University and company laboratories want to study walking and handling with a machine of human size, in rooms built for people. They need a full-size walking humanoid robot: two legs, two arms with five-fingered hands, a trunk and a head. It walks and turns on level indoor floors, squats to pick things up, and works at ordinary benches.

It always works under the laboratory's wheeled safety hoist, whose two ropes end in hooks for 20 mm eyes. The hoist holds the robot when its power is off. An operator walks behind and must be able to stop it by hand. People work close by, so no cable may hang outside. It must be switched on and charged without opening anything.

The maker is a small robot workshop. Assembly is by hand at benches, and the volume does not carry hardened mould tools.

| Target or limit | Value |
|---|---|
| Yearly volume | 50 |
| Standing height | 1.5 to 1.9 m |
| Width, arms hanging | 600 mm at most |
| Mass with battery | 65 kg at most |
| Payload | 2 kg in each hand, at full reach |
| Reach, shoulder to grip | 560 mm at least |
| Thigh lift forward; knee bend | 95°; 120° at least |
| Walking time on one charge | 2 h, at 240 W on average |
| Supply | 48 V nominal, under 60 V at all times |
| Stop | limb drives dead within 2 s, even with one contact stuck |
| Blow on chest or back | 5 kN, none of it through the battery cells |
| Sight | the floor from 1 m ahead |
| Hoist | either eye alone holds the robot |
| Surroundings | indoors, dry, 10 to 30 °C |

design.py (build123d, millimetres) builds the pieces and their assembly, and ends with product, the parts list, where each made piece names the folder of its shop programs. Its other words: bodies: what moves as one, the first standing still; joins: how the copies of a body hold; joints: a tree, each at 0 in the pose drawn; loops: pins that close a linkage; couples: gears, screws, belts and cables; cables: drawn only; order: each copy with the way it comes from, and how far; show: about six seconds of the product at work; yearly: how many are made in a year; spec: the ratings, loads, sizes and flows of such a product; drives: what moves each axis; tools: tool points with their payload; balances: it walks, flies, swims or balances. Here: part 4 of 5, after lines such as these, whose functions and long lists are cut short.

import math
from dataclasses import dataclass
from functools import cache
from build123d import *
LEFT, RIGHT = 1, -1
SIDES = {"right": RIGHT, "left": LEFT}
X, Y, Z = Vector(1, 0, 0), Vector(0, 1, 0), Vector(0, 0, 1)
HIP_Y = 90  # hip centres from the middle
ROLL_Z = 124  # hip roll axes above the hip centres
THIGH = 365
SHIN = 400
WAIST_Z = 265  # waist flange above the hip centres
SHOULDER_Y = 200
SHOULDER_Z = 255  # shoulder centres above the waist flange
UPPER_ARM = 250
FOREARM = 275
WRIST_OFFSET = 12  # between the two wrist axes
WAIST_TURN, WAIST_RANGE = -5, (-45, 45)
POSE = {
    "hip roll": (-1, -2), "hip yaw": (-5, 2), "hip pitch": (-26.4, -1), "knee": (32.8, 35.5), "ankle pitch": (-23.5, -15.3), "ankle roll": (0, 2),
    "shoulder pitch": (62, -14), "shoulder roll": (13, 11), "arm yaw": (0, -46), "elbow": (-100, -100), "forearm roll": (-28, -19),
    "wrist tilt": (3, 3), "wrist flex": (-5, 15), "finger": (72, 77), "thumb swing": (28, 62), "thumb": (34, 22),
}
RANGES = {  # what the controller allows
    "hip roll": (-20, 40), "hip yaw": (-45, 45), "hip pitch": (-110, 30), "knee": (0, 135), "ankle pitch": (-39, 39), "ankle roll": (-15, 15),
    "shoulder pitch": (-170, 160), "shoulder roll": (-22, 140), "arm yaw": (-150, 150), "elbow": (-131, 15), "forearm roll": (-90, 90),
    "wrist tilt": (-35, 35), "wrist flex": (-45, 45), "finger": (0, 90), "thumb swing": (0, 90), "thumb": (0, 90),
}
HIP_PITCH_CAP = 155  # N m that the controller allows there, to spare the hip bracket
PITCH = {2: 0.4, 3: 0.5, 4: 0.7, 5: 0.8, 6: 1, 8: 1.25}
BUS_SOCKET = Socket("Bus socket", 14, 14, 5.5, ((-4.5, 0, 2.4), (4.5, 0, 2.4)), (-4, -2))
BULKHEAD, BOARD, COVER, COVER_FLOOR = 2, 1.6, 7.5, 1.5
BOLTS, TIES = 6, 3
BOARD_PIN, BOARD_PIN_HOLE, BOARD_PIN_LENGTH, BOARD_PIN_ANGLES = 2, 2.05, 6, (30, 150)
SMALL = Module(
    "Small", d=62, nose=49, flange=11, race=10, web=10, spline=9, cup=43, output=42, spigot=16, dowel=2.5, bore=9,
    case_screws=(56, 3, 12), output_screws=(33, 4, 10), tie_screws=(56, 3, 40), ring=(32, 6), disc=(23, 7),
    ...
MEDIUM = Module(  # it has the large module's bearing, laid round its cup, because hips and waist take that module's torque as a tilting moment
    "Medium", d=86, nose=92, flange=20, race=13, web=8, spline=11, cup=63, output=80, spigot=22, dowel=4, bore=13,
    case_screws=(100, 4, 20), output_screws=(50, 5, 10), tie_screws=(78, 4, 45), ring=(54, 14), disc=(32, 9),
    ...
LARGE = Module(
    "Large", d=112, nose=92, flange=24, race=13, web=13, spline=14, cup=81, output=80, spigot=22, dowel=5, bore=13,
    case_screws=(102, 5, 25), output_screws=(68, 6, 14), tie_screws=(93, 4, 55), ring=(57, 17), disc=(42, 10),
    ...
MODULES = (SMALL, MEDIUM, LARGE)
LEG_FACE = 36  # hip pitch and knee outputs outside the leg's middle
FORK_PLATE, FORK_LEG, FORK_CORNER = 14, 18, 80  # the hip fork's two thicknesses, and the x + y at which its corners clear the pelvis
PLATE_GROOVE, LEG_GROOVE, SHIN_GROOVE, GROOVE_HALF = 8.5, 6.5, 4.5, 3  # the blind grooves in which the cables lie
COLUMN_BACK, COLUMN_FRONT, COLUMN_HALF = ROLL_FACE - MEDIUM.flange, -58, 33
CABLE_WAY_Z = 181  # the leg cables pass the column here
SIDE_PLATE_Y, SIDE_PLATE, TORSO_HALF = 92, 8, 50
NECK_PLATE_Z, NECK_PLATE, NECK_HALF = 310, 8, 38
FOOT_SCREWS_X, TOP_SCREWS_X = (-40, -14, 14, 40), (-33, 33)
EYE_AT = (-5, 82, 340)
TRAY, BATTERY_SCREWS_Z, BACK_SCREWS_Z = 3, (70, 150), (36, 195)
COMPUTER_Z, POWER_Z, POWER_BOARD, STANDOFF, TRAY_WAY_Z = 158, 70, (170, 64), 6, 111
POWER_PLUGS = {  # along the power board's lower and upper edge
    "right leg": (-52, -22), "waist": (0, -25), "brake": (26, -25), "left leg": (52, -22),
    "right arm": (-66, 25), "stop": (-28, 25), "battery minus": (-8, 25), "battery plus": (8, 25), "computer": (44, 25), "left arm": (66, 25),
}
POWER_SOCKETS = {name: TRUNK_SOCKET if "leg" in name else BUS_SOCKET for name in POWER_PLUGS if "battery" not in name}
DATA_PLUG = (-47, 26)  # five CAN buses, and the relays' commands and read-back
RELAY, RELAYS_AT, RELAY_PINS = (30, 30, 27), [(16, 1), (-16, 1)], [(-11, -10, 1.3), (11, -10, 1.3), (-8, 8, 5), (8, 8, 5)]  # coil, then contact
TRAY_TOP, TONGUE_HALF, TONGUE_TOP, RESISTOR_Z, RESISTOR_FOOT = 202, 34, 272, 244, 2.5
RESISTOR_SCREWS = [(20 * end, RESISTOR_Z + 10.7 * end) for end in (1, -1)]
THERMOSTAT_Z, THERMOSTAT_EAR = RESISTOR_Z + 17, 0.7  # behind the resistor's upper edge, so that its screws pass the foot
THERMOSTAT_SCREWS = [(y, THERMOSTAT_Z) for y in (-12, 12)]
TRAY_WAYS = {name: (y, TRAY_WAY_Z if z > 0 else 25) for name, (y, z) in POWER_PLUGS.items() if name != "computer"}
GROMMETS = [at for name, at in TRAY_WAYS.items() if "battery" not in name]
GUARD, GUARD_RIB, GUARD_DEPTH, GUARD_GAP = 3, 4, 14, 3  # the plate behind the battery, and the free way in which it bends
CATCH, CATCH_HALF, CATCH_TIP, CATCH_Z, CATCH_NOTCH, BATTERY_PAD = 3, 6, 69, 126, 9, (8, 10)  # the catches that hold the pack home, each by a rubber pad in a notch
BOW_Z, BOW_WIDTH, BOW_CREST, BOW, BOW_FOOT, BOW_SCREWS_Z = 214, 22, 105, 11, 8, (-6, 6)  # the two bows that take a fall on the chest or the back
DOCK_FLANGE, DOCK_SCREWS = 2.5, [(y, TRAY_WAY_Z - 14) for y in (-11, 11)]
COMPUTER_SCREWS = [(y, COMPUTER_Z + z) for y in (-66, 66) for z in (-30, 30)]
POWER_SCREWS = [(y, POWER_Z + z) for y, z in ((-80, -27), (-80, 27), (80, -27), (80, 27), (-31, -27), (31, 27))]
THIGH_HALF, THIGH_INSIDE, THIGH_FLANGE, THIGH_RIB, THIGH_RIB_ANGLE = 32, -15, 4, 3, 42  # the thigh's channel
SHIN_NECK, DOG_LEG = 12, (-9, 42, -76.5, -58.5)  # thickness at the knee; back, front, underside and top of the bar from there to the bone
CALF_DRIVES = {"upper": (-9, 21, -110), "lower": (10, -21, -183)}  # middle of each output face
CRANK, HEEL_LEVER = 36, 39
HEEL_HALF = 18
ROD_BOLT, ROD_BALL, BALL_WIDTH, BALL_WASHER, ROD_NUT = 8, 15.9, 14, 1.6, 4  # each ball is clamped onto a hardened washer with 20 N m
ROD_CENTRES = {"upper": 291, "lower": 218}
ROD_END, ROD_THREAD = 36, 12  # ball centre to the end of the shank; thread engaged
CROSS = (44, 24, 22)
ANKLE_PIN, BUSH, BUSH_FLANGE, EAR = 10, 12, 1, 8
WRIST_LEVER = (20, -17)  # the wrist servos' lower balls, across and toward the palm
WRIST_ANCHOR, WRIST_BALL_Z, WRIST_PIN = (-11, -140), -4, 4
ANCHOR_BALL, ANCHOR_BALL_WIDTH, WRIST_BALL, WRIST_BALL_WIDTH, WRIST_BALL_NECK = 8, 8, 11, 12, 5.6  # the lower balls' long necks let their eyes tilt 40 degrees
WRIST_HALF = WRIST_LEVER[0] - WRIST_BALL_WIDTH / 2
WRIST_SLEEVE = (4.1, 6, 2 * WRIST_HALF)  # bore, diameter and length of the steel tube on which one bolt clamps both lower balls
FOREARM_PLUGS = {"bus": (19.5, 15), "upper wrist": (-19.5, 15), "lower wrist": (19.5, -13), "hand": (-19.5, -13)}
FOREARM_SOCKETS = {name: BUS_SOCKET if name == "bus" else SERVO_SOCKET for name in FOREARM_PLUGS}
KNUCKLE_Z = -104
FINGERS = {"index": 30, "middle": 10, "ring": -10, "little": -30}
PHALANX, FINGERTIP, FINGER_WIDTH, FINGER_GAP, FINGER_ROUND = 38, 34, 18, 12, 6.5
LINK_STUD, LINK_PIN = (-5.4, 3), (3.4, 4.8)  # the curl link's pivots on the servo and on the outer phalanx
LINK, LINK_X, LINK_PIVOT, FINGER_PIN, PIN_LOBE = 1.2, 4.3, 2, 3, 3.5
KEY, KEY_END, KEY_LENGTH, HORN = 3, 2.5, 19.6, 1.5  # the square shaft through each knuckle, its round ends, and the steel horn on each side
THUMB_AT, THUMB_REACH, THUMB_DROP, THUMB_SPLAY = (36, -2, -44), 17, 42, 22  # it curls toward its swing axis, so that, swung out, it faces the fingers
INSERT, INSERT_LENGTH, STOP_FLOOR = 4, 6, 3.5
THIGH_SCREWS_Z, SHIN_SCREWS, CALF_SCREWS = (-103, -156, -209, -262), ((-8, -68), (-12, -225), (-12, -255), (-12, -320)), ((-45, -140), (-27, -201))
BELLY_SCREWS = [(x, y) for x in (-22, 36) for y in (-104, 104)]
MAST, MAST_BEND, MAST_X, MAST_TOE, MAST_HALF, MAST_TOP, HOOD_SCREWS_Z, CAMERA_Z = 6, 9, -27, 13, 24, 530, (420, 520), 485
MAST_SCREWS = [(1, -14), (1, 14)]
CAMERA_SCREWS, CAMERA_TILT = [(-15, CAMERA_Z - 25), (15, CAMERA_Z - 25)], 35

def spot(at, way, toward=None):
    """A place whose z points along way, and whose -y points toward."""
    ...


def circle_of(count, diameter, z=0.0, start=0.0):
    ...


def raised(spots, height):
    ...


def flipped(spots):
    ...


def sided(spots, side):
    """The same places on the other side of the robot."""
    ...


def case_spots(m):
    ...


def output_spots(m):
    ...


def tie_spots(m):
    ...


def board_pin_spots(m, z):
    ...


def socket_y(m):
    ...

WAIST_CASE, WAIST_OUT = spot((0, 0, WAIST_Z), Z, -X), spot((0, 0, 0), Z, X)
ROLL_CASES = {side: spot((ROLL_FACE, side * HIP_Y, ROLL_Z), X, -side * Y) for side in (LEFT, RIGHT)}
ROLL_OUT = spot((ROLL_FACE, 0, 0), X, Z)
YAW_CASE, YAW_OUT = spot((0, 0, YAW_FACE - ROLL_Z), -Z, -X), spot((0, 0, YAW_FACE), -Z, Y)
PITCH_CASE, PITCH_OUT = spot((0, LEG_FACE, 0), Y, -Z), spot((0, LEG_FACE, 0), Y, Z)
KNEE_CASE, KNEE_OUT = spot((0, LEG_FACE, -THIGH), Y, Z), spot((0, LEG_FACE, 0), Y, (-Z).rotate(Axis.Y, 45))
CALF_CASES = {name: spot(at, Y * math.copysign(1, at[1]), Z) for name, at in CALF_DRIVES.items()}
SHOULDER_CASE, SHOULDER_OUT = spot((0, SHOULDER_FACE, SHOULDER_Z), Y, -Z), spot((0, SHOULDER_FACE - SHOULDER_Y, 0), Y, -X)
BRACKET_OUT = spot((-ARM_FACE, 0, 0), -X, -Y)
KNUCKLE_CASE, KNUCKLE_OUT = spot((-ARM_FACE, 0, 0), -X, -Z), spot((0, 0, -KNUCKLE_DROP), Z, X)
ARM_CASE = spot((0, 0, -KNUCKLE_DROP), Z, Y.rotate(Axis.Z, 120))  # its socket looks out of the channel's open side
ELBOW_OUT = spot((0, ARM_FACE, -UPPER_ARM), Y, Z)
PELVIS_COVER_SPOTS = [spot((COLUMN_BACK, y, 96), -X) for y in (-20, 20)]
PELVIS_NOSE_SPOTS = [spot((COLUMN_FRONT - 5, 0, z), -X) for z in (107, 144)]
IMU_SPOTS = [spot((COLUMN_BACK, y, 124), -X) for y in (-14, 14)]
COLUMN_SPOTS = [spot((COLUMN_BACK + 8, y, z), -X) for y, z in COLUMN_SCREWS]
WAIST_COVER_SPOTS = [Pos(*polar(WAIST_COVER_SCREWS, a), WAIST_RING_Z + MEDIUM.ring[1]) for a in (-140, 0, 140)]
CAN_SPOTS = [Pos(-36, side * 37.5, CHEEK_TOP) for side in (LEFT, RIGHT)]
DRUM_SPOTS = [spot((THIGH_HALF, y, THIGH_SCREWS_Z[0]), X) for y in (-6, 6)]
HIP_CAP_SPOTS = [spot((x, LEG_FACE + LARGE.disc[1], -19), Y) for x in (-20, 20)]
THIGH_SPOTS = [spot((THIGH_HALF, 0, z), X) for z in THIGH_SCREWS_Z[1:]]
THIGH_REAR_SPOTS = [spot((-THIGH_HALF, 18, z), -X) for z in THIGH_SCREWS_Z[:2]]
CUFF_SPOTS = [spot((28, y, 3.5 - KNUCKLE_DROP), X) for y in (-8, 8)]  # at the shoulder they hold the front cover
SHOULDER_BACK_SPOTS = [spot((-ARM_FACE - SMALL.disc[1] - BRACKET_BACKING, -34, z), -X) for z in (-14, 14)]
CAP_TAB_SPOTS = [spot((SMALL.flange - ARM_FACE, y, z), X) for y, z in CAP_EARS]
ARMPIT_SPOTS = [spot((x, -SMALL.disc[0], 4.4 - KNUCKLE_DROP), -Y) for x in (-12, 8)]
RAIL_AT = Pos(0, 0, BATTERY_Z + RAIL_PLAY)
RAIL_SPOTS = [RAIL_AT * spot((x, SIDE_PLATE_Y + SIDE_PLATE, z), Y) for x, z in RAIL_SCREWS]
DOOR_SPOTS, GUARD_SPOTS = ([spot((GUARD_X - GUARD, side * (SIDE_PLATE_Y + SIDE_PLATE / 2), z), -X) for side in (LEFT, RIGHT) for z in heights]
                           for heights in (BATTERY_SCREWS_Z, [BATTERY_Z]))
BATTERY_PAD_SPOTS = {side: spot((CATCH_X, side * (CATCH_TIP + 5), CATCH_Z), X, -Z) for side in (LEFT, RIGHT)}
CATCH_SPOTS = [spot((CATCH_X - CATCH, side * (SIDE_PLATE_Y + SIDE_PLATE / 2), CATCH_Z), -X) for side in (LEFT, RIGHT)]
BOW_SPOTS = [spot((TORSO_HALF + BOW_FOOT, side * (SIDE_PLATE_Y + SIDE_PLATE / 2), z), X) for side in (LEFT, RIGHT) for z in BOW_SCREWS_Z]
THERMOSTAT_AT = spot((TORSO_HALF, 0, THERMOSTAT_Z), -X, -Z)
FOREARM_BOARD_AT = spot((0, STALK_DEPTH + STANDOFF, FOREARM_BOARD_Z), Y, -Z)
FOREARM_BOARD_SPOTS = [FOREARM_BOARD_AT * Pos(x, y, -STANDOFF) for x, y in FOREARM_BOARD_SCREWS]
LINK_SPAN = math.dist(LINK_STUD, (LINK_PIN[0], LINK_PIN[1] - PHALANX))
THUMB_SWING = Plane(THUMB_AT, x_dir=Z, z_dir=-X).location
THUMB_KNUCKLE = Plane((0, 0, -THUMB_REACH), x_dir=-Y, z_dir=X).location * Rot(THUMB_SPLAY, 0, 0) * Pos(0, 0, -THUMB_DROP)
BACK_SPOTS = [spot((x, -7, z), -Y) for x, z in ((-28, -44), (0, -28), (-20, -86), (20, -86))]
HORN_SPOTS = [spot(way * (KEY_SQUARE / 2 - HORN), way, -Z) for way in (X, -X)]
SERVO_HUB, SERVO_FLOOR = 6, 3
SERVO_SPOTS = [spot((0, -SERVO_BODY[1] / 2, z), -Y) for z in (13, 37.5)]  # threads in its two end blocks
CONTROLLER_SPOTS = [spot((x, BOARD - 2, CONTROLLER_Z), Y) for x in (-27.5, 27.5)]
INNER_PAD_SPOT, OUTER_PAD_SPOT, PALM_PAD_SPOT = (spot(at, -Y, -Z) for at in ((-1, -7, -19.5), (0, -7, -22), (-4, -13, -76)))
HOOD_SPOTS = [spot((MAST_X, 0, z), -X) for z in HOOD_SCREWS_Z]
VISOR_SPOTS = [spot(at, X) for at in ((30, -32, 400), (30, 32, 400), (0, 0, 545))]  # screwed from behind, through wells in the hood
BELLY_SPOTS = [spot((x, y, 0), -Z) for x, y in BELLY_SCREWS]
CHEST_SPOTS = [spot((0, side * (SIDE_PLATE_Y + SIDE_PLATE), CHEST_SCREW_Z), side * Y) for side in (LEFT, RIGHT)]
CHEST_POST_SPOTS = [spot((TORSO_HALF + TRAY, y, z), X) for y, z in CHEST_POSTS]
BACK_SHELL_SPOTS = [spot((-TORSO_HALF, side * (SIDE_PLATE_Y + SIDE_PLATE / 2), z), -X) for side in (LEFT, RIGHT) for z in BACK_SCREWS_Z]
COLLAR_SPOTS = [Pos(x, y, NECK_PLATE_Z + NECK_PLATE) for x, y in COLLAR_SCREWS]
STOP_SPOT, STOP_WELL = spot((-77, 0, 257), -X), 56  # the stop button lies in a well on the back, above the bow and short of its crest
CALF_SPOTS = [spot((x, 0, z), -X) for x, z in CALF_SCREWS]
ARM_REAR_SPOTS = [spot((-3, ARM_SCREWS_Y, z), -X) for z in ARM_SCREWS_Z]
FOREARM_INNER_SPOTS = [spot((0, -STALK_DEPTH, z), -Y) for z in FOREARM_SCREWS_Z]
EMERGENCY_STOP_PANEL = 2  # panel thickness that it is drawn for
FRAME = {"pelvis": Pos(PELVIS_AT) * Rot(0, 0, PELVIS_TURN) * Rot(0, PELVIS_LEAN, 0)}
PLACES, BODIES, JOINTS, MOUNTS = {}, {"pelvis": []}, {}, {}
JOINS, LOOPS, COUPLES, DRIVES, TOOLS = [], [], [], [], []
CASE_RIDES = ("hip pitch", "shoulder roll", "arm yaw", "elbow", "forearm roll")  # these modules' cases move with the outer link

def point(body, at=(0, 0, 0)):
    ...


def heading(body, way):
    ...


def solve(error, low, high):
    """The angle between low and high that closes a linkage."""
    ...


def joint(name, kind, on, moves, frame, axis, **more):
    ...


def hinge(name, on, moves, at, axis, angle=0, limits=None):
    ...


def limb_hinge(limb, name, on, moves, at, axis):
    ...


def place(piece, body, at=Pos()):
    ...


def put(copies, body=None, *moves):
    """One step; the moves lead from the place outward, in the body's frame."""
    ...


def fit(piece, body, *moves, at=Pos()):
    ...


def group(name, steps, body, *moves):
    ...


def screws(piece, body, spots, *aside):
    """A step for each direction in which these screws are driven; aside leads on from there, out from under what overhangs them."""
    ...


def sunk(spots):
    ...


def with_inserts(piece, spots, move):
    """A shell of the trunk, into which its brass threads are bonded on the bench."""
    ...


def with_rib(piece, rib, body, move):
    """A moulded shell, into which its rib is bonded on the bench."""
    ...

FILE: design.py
def module(m, name, case_at, out_at, *sideways):
    """Builds a joint's module on the bench, and bolts its case into the link that holds it."""
    rides = name.endswith(CASE_RIDES)
    case, output = (JOINTS[name][end] for end in (("moves", "on") if rides else ("on", "moves")))
    rotor = f"{name} rotor"
    MOUNTS[name] = (m, case, case_at, output, out_at)
    joint(rotor, "hinge", case, rotor, FRAME[case] * case_at, Z)
    JOINTS[rotor]["axis"] = JOINTS[name]["axis"]
    housing, stator, race, spline, outer, cover = (place(f"{m.name} {p}", case, case_at) for p in (
        "motor housing", "stator", "rotor bearing outer", "circular spline", "output bearing outer", "rear cover"))
    shaft, magnets, inner, generator, fast_ring = (place(f"{m.name} {p}", rotor) for p in (
        "rotor shaft", "magnet rotor", "rotor bearing inner", "wave generator", "motor encoder ring"))
    flange, cup, liner, slow_ring = (place(f"{m.name} {p}", output, out_at) for p in ("output bearing inner", "flexspline", "cable tube", "output encoder ring"))
    board_at = case_at * Pos(0, 0, m.board_z) * Rot(0, 180, 0)
    board, socket = place(f"{m.name} driver board", case, board_at), place(m.socket.name, case, board_at * Pos(0, socket_y(m), BOARD))
    seal, clip = place(f"Shaft seal {m.seal[0]}", rotor, Pos(0, 0, m.seal_z)), place(f"Circlip {m.bearing[1]}", rotor, Pos(0, 0, m.hub_z))
    pins = [place("Board pin", case, case_at * s) for s in board_pin_spots(m, m.board_z - BOARD_PIN_LENGTH / 2)]
    JOINS.extend([[stator, housing, "glue"], [race, housing, "glue"], [inner, shaft, "press"], [magnets, shaft, "glue"], [generator, shaft, "press"],
                  [fast_ring, shaft, "glue"], [liner, flange, "glue"], [slow_ring, liner, "glue"], [socket, board, "solder"],
                  [seal, shaft, "press"], *([pin, housing, "press"] for pin in pins)])
    COUPLES.append({"follows": rotor, "drive": name, "ratio": m.ratio if rides else -m.ratio, "between": [generator, cup], "unit": True})
    DRIVES.append({"joint": name, "by": [stator, magnets], "rated": m.rating[0], "peak": HIP_PITCH_CAP if name.endswith("hip pitch") else m.rating[1], "speed": 6 * m.motor_rating[2] / m.ratio, "brake": False})
    ahead = case_at.z_axis.direction
    front, rear = ahead * -m.back_z, ahead * m.back_z
    steps = [
        put(housing), put(pins, case, rear), put(stator, case, rear), put([race, inner], case, rear),
        *group(f"{name} shaft", [put(shaft), put(seal, case, rear), put(magnets, case, rear), put(fast_ring, case, rear)], case, rear),
        put(generator, case, front), put(clip, case, front),  # the shaft stands on a mandrel in its bell; the greased cup then slides over the generator
        *group(f"{name} reducer", [put([outer, spline, flange, cup]), put(liner, case, rear)], case, front),
        put(slow_ring, case, rear),
        *group(f"{name} driver", [put(board), put(socket, case, rear)], case, rear),
        put(cover, case, rear),
        *screws("Cap screw M{1}x{2}".format(*m.tie_screws), case, [case_at * s for s in tie_spots(m)]),
    ]
    way_out = (ahead * -(m.flange + 3.3), *sideways) if sideways else (rear,)
    return [*group(f"{name} module", steps, case, *way_out), *screws("Cap screw M{1}x{2}".format(*m.case_screws), case, [case_at * s for s in case_spots(m)])]


def output_screws(name):
    m, _, _, output, out_at = MOUNTS[name]
    return screws("Cap screw M{1}x{2}".format(*m.output_screws), output, [out_at * s for s in output_spots(m)])


def turned_for(side, axis=Z):
    """Puts a piece that both sides share on the right side."""
    return Location((0, 0, 0), axis, 0 if side == LEFT else 180)


def ankle_drive(limb, which):
    """One module in the calf with its crank, and the rod from there to the heel."""
    side, shin, foot = SIDES[limb], f"{limb} shin", f"{limb} foot"
    crank, rod = f"{limb} {which} ankle crank", f"{limb} {which} ankle rod"
    case_at, = sided([CALF_CASES[which]], side)
    out = case_at.z_axis.direction
    level, pin = spot(case_at.position, out, -X), Pos(0, -CRANK, SMALL.disc[1] + BALL_WASHER + BALL_WIDTH / 2)
    heel = spot(out * (HEEL_HALF + BALL_WASHER + BALL_WIDTH / 2) - X * HEEL_LEVER, out)
    angle = solve(lambda a: (point(shin, level * Rot(0, 0, a) * pin) - point(foot, heel)).length - ROD_CENTRES[which], -70, 70)
    hinge(crank, shin, crank, level, Z, angle)
    along = (point(crank, pin) - point(foot, heel)).normalized()
    joint(rod, "ball", crank, rod, spot(point(crank, pin), along, heading(shin, out)), Z)
    LOOPS.append({"between": [rod, foot], "type": "ball", "at": point(foot, heel), "axis": heading(foot, out)})
    bar = place(f"{which.capitalize()} ankle rod", rod, Pos(0, 0, ROD_END - ROD_THREAD - ROD_CENTRES[which]))
    steps = [put(bar)]  # its length is set in half turns of a rod end, and locked by the nuts
    for end, way, body, ball_at in ((Pos(), Z, crank, pin), (Pos(0, 0, -ROD_CENTRES[which]) * Rot(0, 180, 0), -Z, foot, heel)):
        steps.append(fit("Lock nut M8", rod, way * 30, at=end * Pos(0, 0, -ROD_END - ROD_NUT)))
        steps.append(put([place("Rod end", rod, end), place("Rod end ball", body, ball_at)], rod, way * 30))
    # The drives are listed on the cranks; together they give the ankle 54 and 121 N m in pitch, 37 and 83 in roll
    drive = [*module(SMALL, crank, case_at, Pos()), fit("Ankle crank", crank, Z * 30), *output_screws(crank)]
    balls = ((crank, pin), (foot, heel))
    link = [*(fit("Ball washer", body, at.z_axis.direction * 30, at=at * Pos(0, 0, -BALL_WIDTH / 2 - BALL_WASHER)) for body, at in balls), *group(rod, steps, shin, out * 60)]
    for body, at in balls:
        link += screws("Button screw M8x25", body, raised([at], BALL_WIDTH / 2))
    return drive, link


def ankle_bushes(body, frame, axis, half, z=0):
    steps = []
    for way in (axis, -axis):
        bush = place("Ankle bush", body, spot(way * (half + BUSH_FLANGE) + Z * z, -way))
        JOINS.append([bush, frame, "press"])
        steps.append(put(bush, body, way * -(EAR + 1), Z * (40 if axis == X else -40)))
    return steps


def leg(limb):
    """The steps for the hip, and for the leg, which is built on the bench."""
    side, own = SIDES[limb], limb.capitalize()
    hip, fork, thigh, shin, cross, foot = (f"{limb} {link}" for link in ("hip", "hip fork", "thigh", "shin", "ankle cross", "foot"))
    limb_hinge(limb, "hip roll", "pelvis", hip, (0, side * HIP_Y, ROLL_Z), X)
    limb_hinge(limb, "hip yaw", hip, fork, (0, 0, -ROLL_Z), Z)
    limb_hinge(limb, "hip pitch", fork, thigh, (0, 0, 0), Y)
    limb_hinge(limb, "knee", thigh, shin, (0, 0, -THIGH), Y)
    limb_hinge(limb, "ankle pitch", shin, cross, (0, 0, -SHIN), Y)
    limb_hinge(limb, "ankle roll", cross, foot, (0, 0, 0), X)
    turn, out = turned_for(side), Y * side
    hip_steps = [
        *module(MEDIUM, f"{limb} hip roll", ROLL_CASES[side], ROLL_OUT), fit("Hip bracket", hip, X * 60), *output_screws(f"{limb} hip roll"),
        *module(MEDIUM, f"{limb} hip yaw", YAW_CASE, turn * YAW_OUT), fit("Hip can", hip, Z * 100),
        *screws("Button screw M3x8", hip, sunk(CAN_SPOTS)), fit("Hip fork", fork, Z * -40, at=turn), *output_screws(f"{limb} hip yaw"),
    ]
    thigh_steps = [
        fit("Thigh frame", thigh, at=turn), *module(LARGE, f"{limb} hip pitch", turn * PITCH_CASE, turn * PITCH_OUT),
        *module(LARGE, f"{limb} knee", turn * KNEE_CASE, *sided([KNEE_OUT], side)),
        fit(f"{own} hip drum", thigh, out * 110), *screws("Button screw M3x8", thigh, sunk(sided(DRUM_SPOTS, side))),
    ]
    shin_frame, foot_frame, block = place(f"{own} shin frame", shin), place("Foot frame", foot), place("Ankle cross", cross)
    (upper_drive, upper_rod), (lower_drive, lower_rod) = (ankle_drive(limb, which) for which in CALF_DRIVES)
    shin_steps = [put(shin_frame), *ankle_bushes(shin, shin_frame, Y, CROSS[1] / 2, -SHIN), *upper_drive, *lower_drive]
    roll_pins = [place("Ankle roll pin", cross, spot(way * 7, way)) for way in (X, -X)]
    pitch_pin, shoe, sole = place("Ankle pitch pin", cross, spot(Y * -20, Y)), place("Shoe", foot), place("Sole", foot)
    JOINS.extend([*([pin, block, "press"] for pin in (*roll_pins, pitch_pin)), [shoe, foot_frame, "glue"], [sole, foot_frame, "glue"], [sole, shoe, "glue"]])
    foot_steps = [
        put(foot_frame), *ankle_bushes(foot, foot_frame, X, CROSS[0] / 2), put(block, foot, Z * 40), put(roll_pins[0], foot, X * 40), put(roll_pins[1], foot, X * -50),
        put(shoe, foot, Z * 90), put(sole, foot, Z * -20),
    ]
    shin_screws = [spot((x, 0, z), -X) for x, z in SHIN_SCREWS]
    thigh_steps += [
        *group(shin, shin_steps, shin, out * 120), *output_screws(f"{limb} knee"),
        *with_rib(f"{own} shin shell", "Shin rib", shin, X * 130), *screws("Tapping screw 4.2x60", shin, shin_screws[:1]), *screws("Tapping screw 4.2x45", shin, shin_screws[1:]),
        *group(foot, foot_steps, shin, Z * -60), put(pitch_pin, shin, out * 60), *upper_rod, *lower_rod,
        fit(f"{own} calf cover", shin, Vector(-100, 0, 20)), *screws("Button screw M3x8", shin, sunk(CALF_SPOTS)),
    ]
    return hip_steps, [
        *group(f"{limb} leg", thigh_steps, fork, out * -3.5, X * -400 * side), *output_screws(f"{limb} hip pitch"),
        fit("Hip cap", fork, out * 40, at=turn), *screws("Button screw M3x8", fork, sunk(sided(HIP_CAP_SPOTS, side))),
        *with_rib(f"{own} thigh shell", f"{own} thigh rib", thigh, X * 200), *screws("Tapping screw 4.2x75", thigh, flipped(raised(THIGH_SPOTS, -2 * THIGH_HALF))),
        fit(f"{own} thigh back", thigh, X * -60), *screws("Cap screw M4x10", thigh, sunk(sided(THIGH_REAR_SPOTS, side))),
    ]


def finger_servo(name, holder, at, moves, angle, limits):
    """A knuckle's hinge and drive; gives the servo's two parts and the square shaft, which is unclipped and driven out to change a finger."""
    hinge(name, holder, moves, at, -X, angle, limits)
    servo, hub, key = place("Finger servo", holder, at), place("Finger servo hub", moves), place("Finger key", moves, Rot(0, 90, 0))
    JOINS.append([key, hub, "glue"])
    DRIVES.append({"joint": name, "by": [servo, hub], "rated": 0.2, "peak": 0.5, "speed": 150, "brake": False})
    return [servo, hub], key


def servo_screws(body, at, count=2, aside=()):
    return screws("Cap screw M2x6", body, [at * s for s in raised(SERVO_SPOTS[:count], SERVO_FLOOR)], *aside)


def bonded(piece, body, onto, spots):
    pieces = [place(piece, body, at) for at in spots]
    JOINS.extend([copy, onto, "glue"] for copy in pieces)
    return [put(copy, body, at.z_axis.direction * 6) for copy, at in zip(pieces, spots)]


def horns(body, fork, key):
    """The horns slide over the shaft, which sets them true in their seats while the glue cures; then the clips go on."""
    steps = bonded("Finger horn", body, fork, HORN_SPOTS)
    JOINS.extend([key, *step["put"], "glue"] for step in steps)
    return [*steps, *(fit("Key clip", body, Z * -3.5, at.z_axis.direction * 6, at=at) for at in raised(HORN_SPOTS, HORN))]


def finger(name, holder, at, angle):
    tip, link = f"{name} tip", f"{name} link"
    servo, key = finger_servo(name, holder, at, name, angle, RANGES["finger"])
    stud, pin_at, middle = at * Pos(LINK_X, *LINK_STUD), Pos(LINK_X, *LINK_PIN), Pos(0, 0, -PHALANX)
    curl = solve(lambda a: (point(name, middle * Rot(-a, 0, 0) * pin_at) - point(holder, stud)).length - LINK_SPAN, -20, 115)
    hinge(tip, name, tip, middle, -X, curl)
    joint(link, "hinge", holder, link, Plane(point(holder, stud), point(tip, pin_at) - point(holder, stud), heading(name, X)).location, Z)
    LOOPS.append({"between": [link, tip], "at": point(tip, pin_at), "axis": heading(name, X)})
    inner, outer = place("Inner phalanx", name), place("Outer phalanx", tip)
    link_pin, pin = place("Link pin", tip, spot((-4.3, *LINK_PIN), X)), place("Finger pin", name, spot((-FINGER_WIDTH / 2, 0, -PHALANX), X))
    JOINS.extend([[link_pin, outer, "press"], [pin, inner, "press"]])
    tip_steps = [put(outer), put(link_pin, tip, X * 20), *bonded("Finger pad", tip, outer, [OUTER_PAD_SPOT])]
    fork_steps = [put(inner), *bonded("Finger pad", name, inner, [INNER_PAD_SPOT])]
    return [put(servo), fit("Curl link", link, Z * 15), *group(tip, tip_steps, tip, X * -25), *group(f"{name} phalanx", fork_steps, name, Y * 30),
            put(key, name, X * 25), *horns(name, inner, key), put(pin, name, X * 25)]


def hand(limb):
    side, own, body, base = SIDES[limb], limb.capitalize(), f"{limb} hand", f"{limb} thumb base"
    palm, out = place(f"{own} palm", body), Y * side
    steps = [put(palm), *bonded("Palm pad", body, palm, sided([PALM_PAD_SPOT], side)), fit("Hand controller", body, out * 30, at=turned_for(side)),
             *screws("Tapping screw 2.2x6.5", body, sided(CONTROLLER_SPOTS, side))]
    TOOLS.append({"on": palm, "at": point(body, (0, -30 * side, KNUCKLE_Z)), "payload_kg": 2})
    swing_at, knuckle_at = sided([THUMB_SWING, THUMB_KNUCKLE], side)
    servo, key = finger_servo(f"{limb} thumb swing", body, swing_at, base, POSE["thumb swing"][side == LEFT], RANGES["thumb swing"])
    sleeve, knuckle_at = place(f"{own} thumb base", base, turned_for(side)), turned_for(side) * knuckle_at
    thumb = finger(f"{limb} thumb", base, knuckle_at, POSE["thumb"][side == LEFT])
    base_steps = [put(sleeve), *group(f"{limb} thumb", thumb, base, knuckle_at.z_axis.direction * -35),
                  *servo_screws(base, knuckle_at, 1), put(servo, base, Z * 30), put(key, base, X * 25 * side), *horns(base, sleeve, key)]
    for name, x in FINGERS.items():
        name, at = f"{limb} {name} finger", Pos(x, 0, KNUCKLE_Z) * turned_for(side)
        steps += [*group(name, finger(name, body, at, POSE["finger"][side == LEFT]), body, Z * -45), *servo_screws(body, at, aside=(out * -6, X * -90))]
    steps += [*group(base, base_steps, body, X * 70), *servo_screws(body, swing_at)]
    return [*steps, fit(f"{own} hand back", body, out * 30), *screws("Tapping screw 2.9x19", body, sided(BACK_SPOTS, side), out * -6.5, X * -90)]


def wrist_servo(limb, end):
    side, forearm, palm = SIDES[limb], f"{limb} forearm", f"{limb} hand"
    case = f"{limb} {'front' if end > 0 else 'rear'} wrist servo"
    top, low = (spot((end * x, side * y, z), X * end) for x, y, z in ((WRIST_HALF + ANCHOR_BALL_WIDTH / 2, *WRIST_ANCHOR), (*WRIST_LEVER, WRIST_BALL_Z)))
    span = point(forearm, top) - point(palm, low)
    joint(case, "ball", forearm, case, spot(point(forearm, top), span.normalized(), heading(forearm, X)), Z)
    joint(f"{case} rod", "slide", case, f"{case} rod", FRAME[case] * Pos(0, 0, -span.length), Z)
    LOOPS.append({"between": [f"{case} rod", palm], "type": "ball", "at": point(palm, low), "axis": heading(palm, X)})
    parts = [place("Wrist servo", case), place("Wrist servo rod", f"{case} rod"), place("Wrist servo ball", forearm, top), place("Wrist rod ball", palm, low)]
    # Both servos work on both axes; each is listed on one, with what the pair gives there at mid-stroke
    axes, lever = [f"{limb} wrist {name}" for name in ("tilt", "flex")][::end], abs(WRIST_LEVER[end < 0])
    DRIVES.append({"joint": axes[0], "with": axes[1], "by": parts[:2], "rated": 2 * 120 * lever / 1000, "peak": 2 * 250 * lever / 1000,
                   "speed": round(math.degrees(20 / lever)), "brake": False})
    return [put(parts, forearm, X * 40 * end), *screws("Button screw M4x16", forearm, raised([top], ANCHOR_BALL_WIDTH / 2))]


def forearm_board(limb):
    forearm, turn, out = f"{limb} forearm", turned_for(SIDES[limb]), Y * SIDES[limb]
    at, standoffs = turn * FOREARM_BOARD_AT, [turn * s for s in FOREARM_BOARD_SPOTS]
    board = place("Forearm board", forearm, at)
    parts = [place(kind.name, forearm, at * Pos(*FOREARM_PLUGS[name], BOARD)) for name, kind in FOREARM_SOCKETS.items()]
    parts.append(place("Hand converter", forearm, at * Pos(0, 0, BOARD)))
    JOINS.extend([part, board, "solder"] for part in parts)
    return [put([place("Standoff", forearm, s) for s in standoffs], forearm, out * 20),
            *group(f"{limb} forearm board", [put(board), put(parts, forearm, out * 20)], forearm, out * 40),
            *screws("Cap screw M3x5", forearm, raised(standoffs, STANDOFF + BOARD))]


def arm(limb):
    """The steps for the shoulder pitch module, and for the arm."""
    side, own = SIDES[limb], limb.capitalize()
    shoulder, knuckle, upper, elbow, forearm, cross, palm = (f"{limb} {link}" for link in (
        "shoulder", "shoulder knuckle", "upper arm", "elbow knuckle", "forearm", "wrist cross", "hand"))
    limb_hinge(limb, "shoulder pitch", "torso", shoulder, (0, side * SHOULDER_Y, SHOULDER_Z), Y)
    limb_hinge(limb, "shoulder roll", shoulder, knuckle, (0, 0, 0), X)
    limb_hinge(limb, "arm yaw", knuckle, upper, (0, 0, 0), Z)
    limb_hinge(limb, "elbow", upper, elbow, (0, 0, -UPPER_ARM), Y)
    limb_hinge(limb, "forearm roll", elbow, forearm, (0, 0, 0), Z)
    limb_hinge(limb, "wrist tilt", forearm, cross, (0, 0, -FOREARM), Y)
    limb_hinge(limb, "wrist flex", cross, palm, (0, 0, -WRIST_OFFSET), X)
    turn, over, across, out = turned_for(side), turned_for(side, X), Rot(0, 0, -90 * side), Y * side
    frame = place("Forearm frame", forearm, turn)
    tilt_pin, flex_pin = place("Wrist tilt pin", forearm, spot((0, -11, -FOREARM), Y)), place("Wrist flex pin", palm, spot(X * -14, X))
    bolt_head, bolt_end = (spot((end * (WRIST_LEVER[0] + WRIST_BALL_WIDTH / 2), side * WRIST_LEVER[1], WRIST_BALL_Z), X * end) for end in (1, -1))
    sleeve = place("Wrist sleeve", palm, spot((-WRIST_SLEEVE[2] / 2, side * WRIST_LEVER[1], WRIST_BALL_Z), X))
    hand_steps = [*hand(limb), put(sleeve, palm, X * 40), fit("Wrist cross", cross, Z * 30), put(flex_pin, palm, X * 40)]
    JOINS.extend([[tilt_pin, frame, "press"], [flex_pin, f"{own} palm-1", "press"], [sleeve, f"{own} palm-1", "glue"]])
    shell, housing = place(f"{own} forearm shell", forearm), place(f"{own} wrist housing", forearm)
    JOINS.append([housing, shell, "glue"])
    forearm_steps = [
        put(frame), *module(SMALL, f"{limb} forearm roll", turn * ARM_CASE, across * KNUCKLE_OUT, out * -110),
        *forearm_board(limb),
        *group(palm, hand_steps, forearm, Z * -40), put(tilt_pin, forearm, out * 40), *wrist_servo(limb, 1), *wrist_servo(limb, -1),
        *screws("Cap screw M4x60", palm, [bolt_head]), fit("Lock nut M4", palm, X * -15, at=bolt_end),
        *group(f"{limb} forearm shell", [put(shell), put(housing, forearm, out * -30)], forearm, out * 60), fit(f"{own} forearm liner", forearm, out * -60),
        *screws("Tapping screw 2.9x25", forearm, sunk(sided(FOREARM_INNER_SPOTS, side))),
        *group(f"{limb} cuff", [fit("Elbow knuckle", elbow, at=across), fit("Elbow cuff", elbow, Z * -20, at=across),
                                *screws("Button screw M3x8", elbow, [across * s for s in sunk(CUFF_SPOTS)])], elbow, Z * 30),
        *output_screws(f"{limb} forearm roll"), *module(SMALL, f"{limb} elbow", across * KNUCKLE_CASE, turn * ELBOW_OUT),
    ]
    arm_steps = [
        fit("Upper arm frame", upper, at=turn), *group(forearm, forearm_steps, upper, out * -80), *output_screws(f"{limb} elbow"),
        fit(f"{own} upper arm front", upper, Z * 71, out * 2, X * 32, Vector(60, 0, 40)), *module(SMALL, f"{limb} arm yaw", *sided([ARM_CASE], side), KNUCKLE_OUT, out * -7.5, X * -110),
        fit("Arm knuckle", knuckle, Z * 30), *output_screws(f"{limb} arm yaw"), *module(SMALL, f"{limb} shoulder roll", KNUCKLE_CASE, over * BRACKET_OUT),
        fit(f"{own} upper arm back", upper, X * -60), *screws("Tapping screw 2.9x19", upper, sunk(sided(ARM_REAR_SPOTS, side))),
        fit(f"{own} armpit cover", knuckle, out * -60), *screws("Button screw M3x8", knuckle, sunk(sided(ARMPIT_SPOTS, side))),
    ]
    return module(MEDIUM, f"{limb} shoulder pitch", turn * SHOULDER_CASE, over * SHOULDER_OUT, X * 110), [
        fit("Shoulder bracket", shoulder, out * 70, at=over), *output_screws(f"{limb} shoulder pitch"),
        *group(f"{limb} arm", arm_steps, shoulder, X * 3.2, out * 300), *output_screws(f"{limb} shoulder roll"),
        fit(f"{own} shoulder cap", knuckle, out * 130), *screws("Button screw M3x8", knuckle, sunk(sided(CAP_TAB_SPOTS, side))),
        fit(f"{own} shoulder front", knuckle, X * 60 + out * 40), *screws("Button screw M3x8", knuckle, sunk(CUFF_SPOTS)),
        fit(f"{own} shoulder back", shoulder, X * -60), *screws("Button screw M3x8", shoulder, sunk(sided(SHOULDER_BACK_SPOTS, side))),
    ]


def robot():
    hinge("waist", "pelvis", "torso", Pos(0, 0, WAIST_Z), Z, WAIST_TURN, WAIST_RANGE)
    joint("stop button", "slide", "torso", "stop button", FRAME["torso"] * STOP_SPOT, -Z, range=[0, 4])
    steps = [fit("Pelvis frame", "pelvis"), fit("Inertial unit", "pelvis", X * -40), *screws("Button screw M3x6", "pelvis", raised(IMU_SPOTS, 2))]
    (right_hip, right_leg), (left_hip, left_leg) = (leg(limb) for limb in SIDES)
    (right_shoulder, right_arm), (left_shoulder, left_arm) = (arm(limb) for limb in SIDES)
    tray, middle = Plane.YZ.offset(TORSO_HALF).location, SIDE_PLATE_Y + SIDE_PLATE / 2
    standoffs, neck = [tray * Pos(y, z, TRAY) for y, z in POWER_SCREWS], NECK_PLATE_Z + NECK_PLATE
    stop = [place("Stop switch", "torso", STOP_SPOT), place("Stop button", "stop button")]
    board_at = tray * Pos(0, POWER_Z, TRAY + STANDOFF)
    board = place("Power board", "torso", board_at)
    sockets = [place(kind.name, "torso", board_at * Pos(*POWER_PLUGS[name], BOARD)) for name, kind in POWER_SOCKETS.items()]
    relays = [place("Power relay", "torso", board_at * Pos(*at, BOARD)) for at in RELAYS_AT]
    JOINS.extend([part, board, "solder"] for part in (*sockets, *relays))
    JOINTS["stop button"]["holds_by"] = stop
    torso = [
        fit("Waist plate", "torso"), *[fit("Side plate", "torso", Z * 40, at=turned_for(side)) for side in (RIGHT, LEFT)],
        *screws("Cap screw M4x20", "torso", [spot((x, side * middle, 0), -Z) for side in (LEFT, RIGHT) for x in FOOT_SCREWS_X]),
        *with_inserts("Belly shell", BELLY_SPOTS, Z * -30), *screws("Cap screw M3x16", "torso", [Pos(x, y, MEDIUM.disc[1]) for x, y in BELLY_SCREWS]),
    ]
    back = [fit("Back shell", "torso"), put(stop, "torso", X * -60),
            fit("Stop switch nut", "torso", X * 60, at=STOP_SPOT * Pos(0, 0, EMERGENCY_STOP_PANEL - STOP_FLOOR)),
            fit("Stop contacts", "torso", X * 60, at=STOP_SPOT)]
    guard, bows = place("Battery guard", "torso"), [Pos(0, 0, BOW_Z) * turned_for(side) for side in (LEFT, RIGHT)]
    door = [put(guard), fit("Battery door", "torso", X * -40),
            *screws("Tapping screw 2.9x13", "torso", flipped(raised(GUARD_SPOTS, -GUARD)))]
    catches = []
    for limb, side in SIDES.items():
        catch = place("Battery catch", "torso", Pos(0, 0, CATCH_Z) * turned_for(side, X))
        catches += group(f"{limb} battery catch", [put(catch), *bonded("Battery pad", "torso", catch, [BATTERY_PAD_SPOTS[side]])], "torso", X * -60)
    front_bow, back_bow = ([fit("Trunk bow", "torso", at.x_axis.direction * 80, at=at), *screws("Cap screw M4x16", "torso", [at * s for s in BOW_SPOTS])] for at in bows)
    thermostat = [place(f"Thermostat {part}", "torso", THERMOSTAT_AT) for part in ("body", "cap", "bracket")]
    thermostat += [place("Thermostat tab", "torso", THERMOSTAT_AT * turned_for(side)) for side in (LEFT, RIGHT)]
    return [
        *steps, *right_hip, *left_hip,
        fit("Pelvis nose", "pelvis", X * 110), *screws("Tapping screw 2.9x16", "pelvis", PELVIS_NOSE_SPOTS),
        *group("waist", [fit("Waist ring", "pelvis"), *module(MEDIUM, "waist", WAIST_CASE, WAIST_OUT)], "pelvis", Z * 90),
        *screws("Cap screw M6x20", "pelvis", COLUMN_SPOTS),
        fit("Waist cover", "pelvis", Z * 100), *screws("Button screw M3x8", "pelvis", sunk(WAIST_COVER_SPOTS)),
        fit("Pelvis cover", "pelvis", X * -100), *screws("Button screw M3x8", "pelvis", sunk(PELVIS_COVER_SPOTS)),
        *left_leg, *right_leg,
        *group("torso", torso, "torso", Z * 130), *output_screws("waist"), *right_shoulder, *left_shoulder,
        fit("Neck plate", "torso", Z * 30), *screws("Cap screw M4x20", "torso", [Pos(x, side * middle, neck) for side in (LEFT, RIGHT) for x in TOP_SCREWS_X]),
        fit("Electronics tray", "torso", X * 80, at=tray),
        *screws("Cap screw M4x10", "torso", [tray * Pos(side * middle, z, TRAY) for side in (LEFT, RIGHT) for z in BACK_SCREWS_Z]),
        put([place("Grommet", "torso", tray * Pos(y, z, TRAY)) for y, z in GROMMETS], "torso", X * 10),
        fit("Battery dock", "torso", X * -110), *screws("Button screw M3x6", "torso", [spot((TORSO_HALF - DOCK_FLANGE, y, z), -X) for y, z in DOCK_SCREWS]),
        *[fit("Battery rail", "torso", X * -130, at=RAIL_AT * turned_for(side, X)) for side in (LEFT, RIGHT)],
        *screws("Tapping screw 2.9x16", "torso", [*RAIL_SPOTS, *sided(RAIL_SPOTS, RIGHT)]),
        fit("Brake resistor", "torso", X * 40, at=tray * Pos(0, 0, TRAY)),
        *screws("Button screw M3x6", "torso", [tray * Pos(y, z, TRAY + RESISTOR_FOOT) for y, z in RESISTOR_SCREWS]),
        put(thermostat, "torso", X * -120), *screws("Button screw M3x6", "torso", [spot((TORSO_HALF - THERMOSTAT_EAR, y, z), -X) for y, z in THERMOSTAT_SCREWS]), *front_bow,
        fit("Computer", "torso", X * 80, at=tray * Pos(0, 0, TRAY)), *screws("Button screw M3x6", "torso", [tray * Pos(y, z, TRAY + 2) for y, z in COMPUTER_SCREWS]),
        put([place("Standoff", "torso", s) for s in standoffs], "torso", X * 20),
        *group("power board", [put(board), put(sockets, "torso", X * 20), put(relays, "torso", X * 20)], "torso", X * 80),
        *screws("Cap screw M3x5", "torso", raised(standoffs, STANDOFF + BOARD)),
        fit("Head mast", "torso", Z * 40), *screws("Cap screw M4x12", "torso", [Pos(x, y, neck + MAST) for x, y in MAST_SCREWS]),
        *with_inserts("Chest shell", CHEST_POST_SPOTS, X * 210), *screws("Button screw M3x8", "torso", sunk(CHEST_SPOTS)),
        *screws("Button screw M3x8", "torso", flipped(raised(CHEST_POST_SPOTS, -TRAY))),
        *back_bow, *group("back", back, "torso", X * -90), *screws("Cap screw M4x10", "torso", sunk(BACK_SHELL_SPOTS)),
        fit("Battery", "torso", X * -150), *catches, *screws("Cap screw M4x20", "torso", CATCH_SPOTS), *group("door", door, "torso", X * -70), *screws("Cap screw M4x30", "torso", sunk(DOOR_SPOTS)),
        fit("Collar", "torso", Z * 250), *screws("Button screw M3x8", "torso", sunk(COLLAR_SPOTS)),
        put([place("Lifting eye", "torso", Pos(EYE_AT[0], side * EYE_AT[1], EYE_AT[2])) for side in (LEFT, RIGHT)], "torso", Z * 30),
        fit("Hood", "torso", Z * 180), *screws("Button screw M3x8", "torso", sunk(HOOD_SPOTS)),
        fit("Depth camera", "torso", X * 100), *screws("Button screw M3x6", "torso", [spot((MAST_X + MAST + 2, y, z), X) for y, z in CAMERA_SCREWS]),
        *with_inserts("Visor", VISOR_SPOTS, Vector(90, 0, 30)), *screws("Button screw M3x8", "torso", sunk(flipped(VISOR_SPOTS))), *right_arm, *left_arm,
    ]


ORDER = robot()


def copies(piece, shape):
    return [at * shape for at in PLACES[piece]]


# ================================================================ cables
# A cable is two thin-walled PTFE cores and a twisted pair in a braid, loose inside each bore so that it can twist; it is drawn as one strand
LEG_CABLE, SHIN_CABLE = 5.5, 3.8  # cores of 3.3 mm2 behind 40 A and of 1.3 mm2 behind 15 A; the 3 mm cables have 0.6 mm2, behind 10 A


def via(body, at, way=None, side=LEFT):
    at = Vector(at)
    return [body, point(body, (at.X, side * at.Y, at.Z)), *([heading(body, Vector(way.X, side * way.Y, way.Z).normalized())] if way is not None else [])]


def on_module(name, on_case, at, way):
    _, case, case_at, output, out_at = MOUNTS[name]
    body, frame = (case, case_at) if on_case else (output, out_at)
    return via(body, (frame * Pos(at)).position, (frame * Pos(way)).position - frame.position)


def backward(points):
    return [[body, at, *[-w for w in way]] for body, at, *way in points[::-1]]


def from_rim(name, x=0):
    """From a module's outer plug."""
    m = MOUNTS[name][0]
    return [on_module(name, True, (x, socket_y(m) - m.socket.along / 2, m.back_z + 3.5), -Y)]


def through_bore(name, slot=True, groove=None):
    """From a module's inner plug through its cable tube, and on into the slot of the link on its output, or into a groove at this height."""
    m = MOUNTS[name][0]
    (bend, off, lane), level = (10, 2.8, 4.5) if m is SMALL else (16.5, 3.7, 5.5), m.back_z + 3.3
    lane = groove or lane
    points = [on_module(name, True, (0, socket_y(m) + m.socket.along / 2, level), Y), on_module(name, True, (0, off - bend, level), Y),
              on_module(name, True, (0, off, level + bend), Z), on_module(name, False, (0, off, lane - bend), Z)]
    return [*points, on_module(name, False, (0, off - bend, lane), -Y)] if slot else points


def cable(d, *points, finish="black rubber"):
    return {"d": d, "finish": finish, "through": list(points)}


def lead(d, apart, *points):
    """Plus, the data pair and minus, side by side."""
    return [cable(d, *[[body, at + apart * (k * d), *way] for body, at, *way in points], finish=f"{colour} rubber") for k, colour in ((1, "red"), (0, "grey"), (-1, "black"))]


def outlet(name, pole=0):
    """From a plug of the power board, over its edge."""
    y, z = POWER_PLUGS[name]
    way, mouth = math.copysign(1, z), POWER_SOCKETS[name].along / 2 if name in POWER_SOCKETS else 0
    return via("torso", (TORSO_HALF + TRAY + STANDOFF + BOARD + 3, y + pole * BUS_SOCKET.pins[1][0], POWER_Z + z + way * mouth), Z * way + X * 0.3 * (not mouth))

def down_the_waist(name, y):
    return [outlet(name), via("torso", (TORSO_HALF, *TRAY_WAYS[name]), -X), via("torso", (13, 4.6 * y, 21), Vector(-3.5, -y, 0)), via("torso", (0, y, 4), -Z)]


def up_the_tray(name):
    return [outlet(name), via("torso", (TORSO_HALF, *TRAY_WAYS[name]), -X)]


def leg_cables(limb):
    side, fork, thigh, shin = SIDES[limb], *(f"{limb} {link}" for link in ("hip fork", "thigh", "shin"))
    in_fork, in_shin = FORK_LEG - LEG_GROOVE + 3.5, SHIN_NECK - SHIN_GROOVE + 2.2
    roll, yaw, pitch, knee, upper, lower = (f"{limb} {name}" for name in ("hip roll", "hip yaw", "hip pitch", "knee", "upper ankle crank", "lower ankle crank"))

    def at(body, place_at, way=None):
        return via(body, place_at, way, side)

    return [
        cable(LEG_CABLE, *down_the_waist(f"{limb} leg", 3.3 * side), at("pelvis", (0, 3.3, CABLE_WAY_Z + 10.5), -Z), at("pelvis", (-16.5, 4, CABLE_WAY_Z - 6), -X),
              *[at("pelvis", (x, 4.5, CABLE_WAY_Z - 3), -X) for x in (COLUMN_FRONT, COLUMN_BACK)], at("pelvis", (-112, 12, 152)), at("pelvis", (-134.5, 44, ROLL_Z), Y), *backward(from_rim(roll))),
        cable(LEG_CABLE, *through_bore(roll), *backward(from_rim(yaw))),
        cable(LEG_CABLE, *through_bore(yaw), at(fork, (0, 34.5, 70.5), Y), at(fork, (0, LEG_FACE + in_fork, 54), -Z), *backward(through_bore(pitch, groove=in_fork))),
        cable(LEG_CABLE, *from_rim(pitch), at(thigh, (0, -65, -52), -Z), at(thigh, (13, -44, -110), -Z), at(thigh, (13, -44, -275), -Z), at(thigh, (0, -65, 52 - THIGH), -Z),
              *backward(from_rim(knee))),
        cable(SHIN_CABLE, *through_bore(knee, groove=in_shin), on_module(knee, False, (0, -42, in_shin), -Y), at(shin, (-33, 42, -55)), at(shin, (-15, 26, -67), -Y),
              at(shin, (-15, -30, -67), -Y), at(shin, (-12.5, -43, -80), -Z), *backward(from_rim(upper, -3.5 * side))),
        cable(SHIN_CABLE, *from_rim(upper, 3.5 * side), at(shin, (-5.5, -43, -79), Z), at(shin, (6, -43, -67.5), X), at(shin, (34, -37, -78)), at(shin, (46, -16, -92), Y),
              at(shin, (46, 18, -102), Y), at(shin, (27, 40, -120)), at(shin, (10, 43, -151), -Z), *backward(from_rim(lower))),
    ]


def arm_cables(limb):
    side, shoulder, upper, forearm, palm = SIDES[limb], *(f"{limb} {link}" for link in ("shoulder", "upper arm", "forearm", "hand"))
    pitch, roll, yaw, elbow, twist = (f"{limb} {name}" for name in ("shoulder pitch", "shoulder roll", "arm yaw", "elbow", "forearm roll"))

    def at(body, place_at, way=None):
        return via(body, place_at, way, side)

    def round_the_knuckle(above, below):
        return cable(3, *from_rim(above), on_module(above, True, (0, -33.5, SMALL.back_z + 3.5), -Y), on_module(below, False, (0, -19, 4.5), Y), *backward(through_bore(below)))

    def turned_down(name):
        return on_module(name, True, (0, -35, SMALL.back_z - 5.5), -Z)

    def on_board(place_at, way=None):
        frame = turned_for(side) * FOREARM_BOARD_AT
        return via(forearm, (frame * Pos(place_at)).position, way and (frame * Pos(way)).position - frame.position)

    def plug(name):
        (x, y), kind = FOREARM_PLUGS[name], FOREARM_SOCKETS[name]
        return on_board((x, y + math.copysign(kind.along / 2, y), BOARD + kind.high / 2), Y * y)

    def into_servo(end):
        return via(f"{limb} {'front' if end * side > 0 else 'rear'} wrist servo", (8 * side, 0, -22), -X * side)

    across = heading(palm, X)
    lines = [
        cable(3, *up_the_tray(f"{limb} arm"), at("torso", (39, 65, 123), Z), at("torso", (39, 46, 176), Z), at("torso", (0, 28.5, 212), Z), *backward(from_rim(pitch))),
        cable(3, *through_bore(pitch), at(shoulder, (-32, -88.5, 0), -X), at(shoulder, (-42, -78.5, 0), Y), at(shoulder, (-42, -9, 0), Y),
              *backward(through_bore(roll, slot=False))),  # bedded in silicone in the bracket's groove
        round_the_knuckle(roll, yaw),
        cable(3, *from_rim(yaw), turned_down(yaw), at(upper, (-20, -6, -155)), at(upper, (-7, 17, -180)), at(upper, (0, 28, -201), Y - Z * 3),
              at(upper, (0, 37.5, -228), -Z), *backward(through_bore(elbow))),
        round_the_knuckle(elbow, twist),
        cable(3, *from_rim(twist), turned_down(twist), on_board((29, 44, -17)), *backward([plug("bus")])),
        cable(2.5, plug("upper wrist"), on_board((-19.5, 20, 4.1), Y), on_board((-19, 28, -4), -Z), into_servo(1)),
        cable(2.5, plug("lower wrist"), on_board((19.5, -20, 4), -Y), on_board((19.5, -28, -4), -Z), on_board((19.5, -20, -12), Y), on_board((19, 14, -8), Y), into_servo(-1)),
        *lead(1.5, across, plug("hand"), on_board((-18, -26, 4), -Y), at(forearm, (11 * side, 10, -255), -Z),
              at(palm, (9 * side, 8, -12), -Z), at(palm, (6 * side, 12, -46), -Z), at(palm, (0, 3, -57), -Y)),
        *lead(1, across, at(palm, (-14, 3, -57), Y), at(palm, (-9, 10, -50), X + Z), at(palm, (-2, 6, -44), -Y)),
        *lead(1, heading(palm, Z), at(palm, (14, 3, -58), Y), at(palm, (30, 9, -45), X), via(f"{limb} thumb base", (0, 10.5, -10), -Z),
              via(f"{limb} thumb base", (-8 * side, 10.5, -THUMB_REACH), -Z), via(f"{limb} thumb base", (-8 * side, 6, -THUMB_REACH - 3), -Y)),
    ]
    for x in FINGERS.values():
        lines += lead(1, across, at(palm, (x * 0.7, 3, -59), Y), at(palm, (x * 0.85, 10.5, -65), -Z), at(palm, (x, 6, -70), -Y))
    return lines


def trunk_cables():
    front, (y, z) = TORSO_HALF + TRAY, TRAY_WAYS["brake"]
    return [
        cable(3, *down_the_waist("waist", 0)[:-1], *backward(through_bore("waist", slot=False))),
        cable(3, *from_rim("waist"), via("pelvis", (COLUMN_BACK + 3, 0, CABLE_WAY_Z + 2), -X), via("pelvis", (COLUMN_BACK - 7, 0, CABLE_WAY_Z - 9), -Z),
              via("pelvis", (COLUMN_BACK - 7, 0, 135), -Z)),
        *[cable(5, *up_the_tray(name), finish=f"{colour} rubber") for name, colour in (("battery plus", "red"), ("battery minus", "black"))],
        cable(3, outlet("computer"), via("torso", (front + 12, POWER_PLUGS["computer"][0], COMPUTER_Z - 38), Z)),
        cable(4, via("torso", (front + STANDOFF + BOARD + 2, DATA_PLUG[0], POWER_Z + DATA_PLUG[1]), Z), via("torso", (front + 12, DATA_PLUG[0], COMPUTER_Z - 38), Z)),
        *[cable(2.5, outlet("brake", end), via("torso", (TORSO_HALF, y + 1.5 * end, z), -X), via("torso", (41, y + 1.5 * end, z + 10), Z), via("torso", (46, 46 * end, TRAY_WAY_Z), Z),
                via("torso", (46, 52 * end, RESISTOR_Z - 22), Z), via("torso", (front + 8, 35 * end, RESISTOR_Z), Y * -end)) for end in (1, -1)],
        *[cable(1.5, outlet("stop", end), via("torso", (TORSO_HALF, POWER_PLUGS["stop"][0] + 3 * end, TRAY_WAY_Z), -X), via("torso", (43, 3 * end - 26, 121), Z),
                via("torso", (43, 6 * end, 215), Z), via("torso", (TORSO_HALF - 16, 6 * end, THERMOSTAT_Z - 3), Z)) for end in (1, -1)],
        cable(3, *up_the_tray("stop"), via("torso", (39, -27, 123), Z), via("torso", (38, -14, 185), Z), via("torso", (-10, 0, 255), -X), via("torso", (STOP_SPOT * Pos(4.4, 6.7, -34)).position, -X)),
        cable(3.5, via("torso", (front + 24, 50, COMPUTER_Z + 38), Z), via("torso", (78, 50, 250), Z), via("torso", (48, 20, 286)),
              via("torso", (20, 0, NECK_PLATE_Z), Z), via("torso", (20, 0, CAMERA_Z - 8), Z)),
    ]


def posture(seconds, waist, angles, swapped=False):
    """One move to the angles (right, left) given, counted from upright standing."""
    move = {"waist": waist - WAIST_TURN}
    for name, pair in {**POSE, **angles}.items():
        for limb, angle, drawn in zip(SIDES, pair[::-1] if swapped else pair, POSE[name]):
            for axis in [f"{digit} finger" for digit in FINGERS] if name == "finger" else [name]:
                move[f"{limb} {axis}"] = angle - drawn
    return {"move": move, "seconds": seconds}


STRAIGHT_AHEAD = {"hip roll": (1, 1), "hip yaw": (0, 0), "ankle roll": (-1, -1), "shoulder roll": (13, 10), "arm yaw": (0, -20)}
STRIDE = {**STRAIGHT_AHEAD, "hip pitch": (-27, 1), "knee": (33, 37), "ankle pitch": (-20, -21), "shoulder pitch": (45, -23)}
PASSING = {**STRAIGHT_AHEAD, "hip pitch": (-13, -35), "knee": (31, 75), "ankle pitch": (-16, -30), "shoulder pitch": (12, 12), "elbow": (-88, -88)}
THUMBS_FREE = {"thumb swing": (20, 20), "thumb": (0, 0)}
STANDING = {**STRAIGHT_AHEAD, "hip pitch": (-11.5, -11.5), "knee": (28, 28), "ankle pitch": (-14, -14), "hip yaw": (6, 6), "hip roll": (3, 3), "ankle roll": (-3, -3)}
REACHING = {**STANDING, "shoulder pitch": (-75, -75), "shoulder roll": (30, 30), "arm yaw": (10, 10), "elbow": (-20, -20), "forearm roll": (40, 40),
            "wrist tilt": (12, 12), "wrist flex": (20, 20), "finger": (5, 5), "thumb swing": (90, 90), "thumb": (0, 0)}
HOLDING = {**STANDING, "shoulder pitch": (-20, -20), "arm yaw": (-10, -10), "elbow": (-80, -80), "forearm roll": (0, 0), "wrist tilt": (-10, -10), "wrist flex": (-10, -10),
           "finger": (20, 20), "thumb swing": (90, 90), "thumb": (4, 4)}
SHOW = [
    posture(0.2, -6, STRIDE), posture(0.6, 0, PASSING), posture(0.7, 8, STRIDE, swapped=True), posture(0.7, 0, PASSING, swapped=True), posture(0.7, -8, STRIDE),
    posture(0.7, 0, {**PASSING, **THUMBS_FREE}), posture(1.4, 15, REACHING), posture(1.1, -15, HOLDING),
]

# ================================================================ pieces
SILVER, BLACK, DARK, NATURAL, ANODISED = "#b4b7bd paint", "#17171b paint", "#3b3c42 paint", "#d9d9d4 plastic", "#222327 anodised aluminium"
HARD, SOFT = "aluminium 7075-T6", "aluminium 6061-T6"
THERMOSTAT = "bimetal disc thermostat, 90 C, opens when hot, gold contacts"
WRIST_SERVO = "micro linear servo actuator with wide-angle ball eyes and CAN driver, 12 V, 120 N, peak 250 N, stroke 50"
FINGER_SERVO = "micro planetary servo actuator with bevel head and encoder, 12 V, 0.2 N m, peak 0.5 N m"


def made(folder, material, finish, **more):
    return {"folder": folder, "material": material, "finish": finish, **more}


def bought(name, material, finish, grams, threads=()):
    return {"bought": name, "material": material, "finish": finish, "grams": grams, **({"threads": list(threads)} if threads else {})}


def threads_at(spots, thread, depth, male=False, pitch=None):
    return [{"male": male, "d": thread, "pitch": pitch or PITCH[thread], "from": s.position, "to": (s * Pos(0, 0, -depth)).position} for s in spots]


def module_pieces(m):
    key, (over, stack, _, _, bore, _), (rated, peak, rpm) = m.name.lower(), m.motor, m.motor_rating
    reducer = f"strain wave reducer, full-length high-torque cup unit {m.size} with {m.output} mm crossed roller output bearing, built to order, {m.ratio} to 1, {m.rating[0]} N m"
    motor = f"frameless torque motor {over} x {stack}, bore {bore}, {rated} N m, peak {peak} N m, 48 V, {rpm} rpm"
    bearing = "double-row ball bearing {}-2RS, {} x {} x {}".format(*m.bearing)
    fast, slow = ("absolute magnetic encoder ring {1} x {0}, multipole nonius, {4} pole pairs".format(*ring) for ring in m.rings)
    (case_circle, case_thread, case_length), (circle, thread, _), (tie_circle, tie_thread, _) = m.case_screws, m.output_screws, m.tie_screws
    pieces = {
        "motor housing": made(f"{key}_motor_housing", SOFT, ANODISED),
        "rotor shaft": made(f"{key}_rotor_shaft", HARD, "aluminium"),
        "cable tube": made(f"{key}_cable_tube", SOFT, "#55565c anodised aluminium"),
        "rear cover": made(f"{key}_rear_cover", SOFT, ANODISED),
        "driver board": made(f"{key}_driver_board", "FR4", "black plastic"),
        "output bearing outer": bought(reducer, "bearing steel", "blackened steel", m.grams[0],
                                       threads_at(circle_of(BOLTS, case_circle, -m.flange), case_thread, case_length - m.ring[1] + 2)),
        "output bearing inner": bought(reducer, "bearing steel", "bright steel", m.grams[1], threads_at(circle_of(BOLTS, circle), thread, m.output_depth)),
        "circular spline": bought(reducer, "ductile iron", "blackened steel", m.grams[2], threads_at(flipped(circle_of(TIES, tie_circle, -m.gear, 90)), tie_thread, m.spline)),
        "flexspline": bought(reducer, "alloy steel", "bright steel", m.grams[3]),
        "wave generator": bought(reducer, "alloy steel", "steel", m.grams[4]),
        "stator": bought(motor, "laminated steel with copper windings", "copper", m.grams[5]),
        "magnet rotor": bought(motor, "steel ring with neodymium magnets", "nickel", m.grams[6]),
        "rotor bearing outer": bought(bearing, "bearing steel", "steel", m.grams[7] * 0.6),
        "rotor bearing inner": bought(bearing, "bearing steel", "steel", m.grams[7] * 0.4),
        "motor encoder ring": bought(fast, "bonded ferrite on steel", "dark grey plastic", m.rings[0][1] / 5),
        "output encoder ring": bought(slow, "bonded ferrite on steel", "dark grey plastic", m.rings[1][0] / 3),
    }
    return {f"{m.name} {piece}": entry for piece, entry in pieces.items()}


PIECES = {
    **{name: entry for m in MODULES for name, entry in module_pieces(m).items()},
    "Pelvis frame": made("pelvis_frame", HARD, ANODISED),
    "Waist ring": made("waist_ring", HARD, ANODISED),
    "Hip bracket": made("hip_bracket", HARD, ANODISED),
    "Hip fork": made("hip_fork", HARD, ANODISED),
    "Thigh frame": made("thigh_frame", HARD, ANODISED),
    "Ankle crank": made("ankle_crank", HARD, ANODISED),
    "Foot frame": made("foot_frame", HARD, ANODISED),
    "Shoulder bracket": made("shoulder_bracket", HARD, ANODISED),
    "Arm knuckle": made("arm_knuckle", HARD, ANODISED),
    "Elbow knuckle": made("elbow_knuckle", HARD, ANODISED),
    "Upper arm frame": made("upper_arm_frame", HARD, ANODISED),
    "Forearm frame": made("forearm_frame", HARD, ANODISED),
    "Right shin frame": made("right_shin_frame", HARD, ANODISED),
    "Left shin frame": made("left_shin_frame", HARD, ANODISED),
    "Waist plate": made("waist_plate", SOFT, ANODISED),
    "Side plate": made("side_plate", SOFT, ANODISED),
    "Neck plate": made("neck_plate", SOFT, ANODISED),
    "Battery guard": made("battery_guard", HARD, ANODISED),
    "Trunk bow": made("trunk_bow", HARD, ANODISED),
    "Battery rail": made("battery_rail", "PA12", NATURAL),
    "Battery pad": made("battery_pad", "rubber", "#2c2c31 rubber"),
    "Battery catch": made("battery_catch", SOFT, ANODISED),
    "Electronics tray": made("electronics_tray", "aluminium 5052-H32", "aluminium"),
    "Head mast": made("head_mast", "aluminium 5052-H32", "aluminium"),
    "Upper ankle rod": made("upper_ankle_rod", "alloy steel 42CrMo4", "blackened steel"),
    "Lower ankle rod": made("lower_ankle_rod", "alloy steel 42CrMo4", "blackened steel"),
    "Ankle cross": made("ankle_cross", "alloy steel 42CrMo4", "blackened steel"),
    "Wrist cross": made("wrist_cross", "phosphor bronze", "#2b2926 bronze"),
    "Wrist sleeve": made("wrist_sleeve", "alloy steel 42CrMo4", "blackened steel"),
    "Curl link": made("curl_link", "stainless steel 304", "stainless steel"),
    "Finger horn": made("finger_horn", "stainless spring steel 301", "stainless steel"),
    "Finger key": made("finger_key", "steel C45", "steel"),
    "Power board": made("power_board", "FR4", "green plastic"),
    "Forearm board": made("forearm_board", "FR4", "green plastic"),
    "Visor": made("visor", "resin", "#2b2f36 gloss plastic"),
    "Hood": made("hood", "PA12", BLACK),
    "Collar": made("collar", "resin", DARK),
    "Chest shell": made("chest_shell", "resin", SILVER),  # the trunk's shells are of a tough, ABS-like grade; the bows behind them take a fall
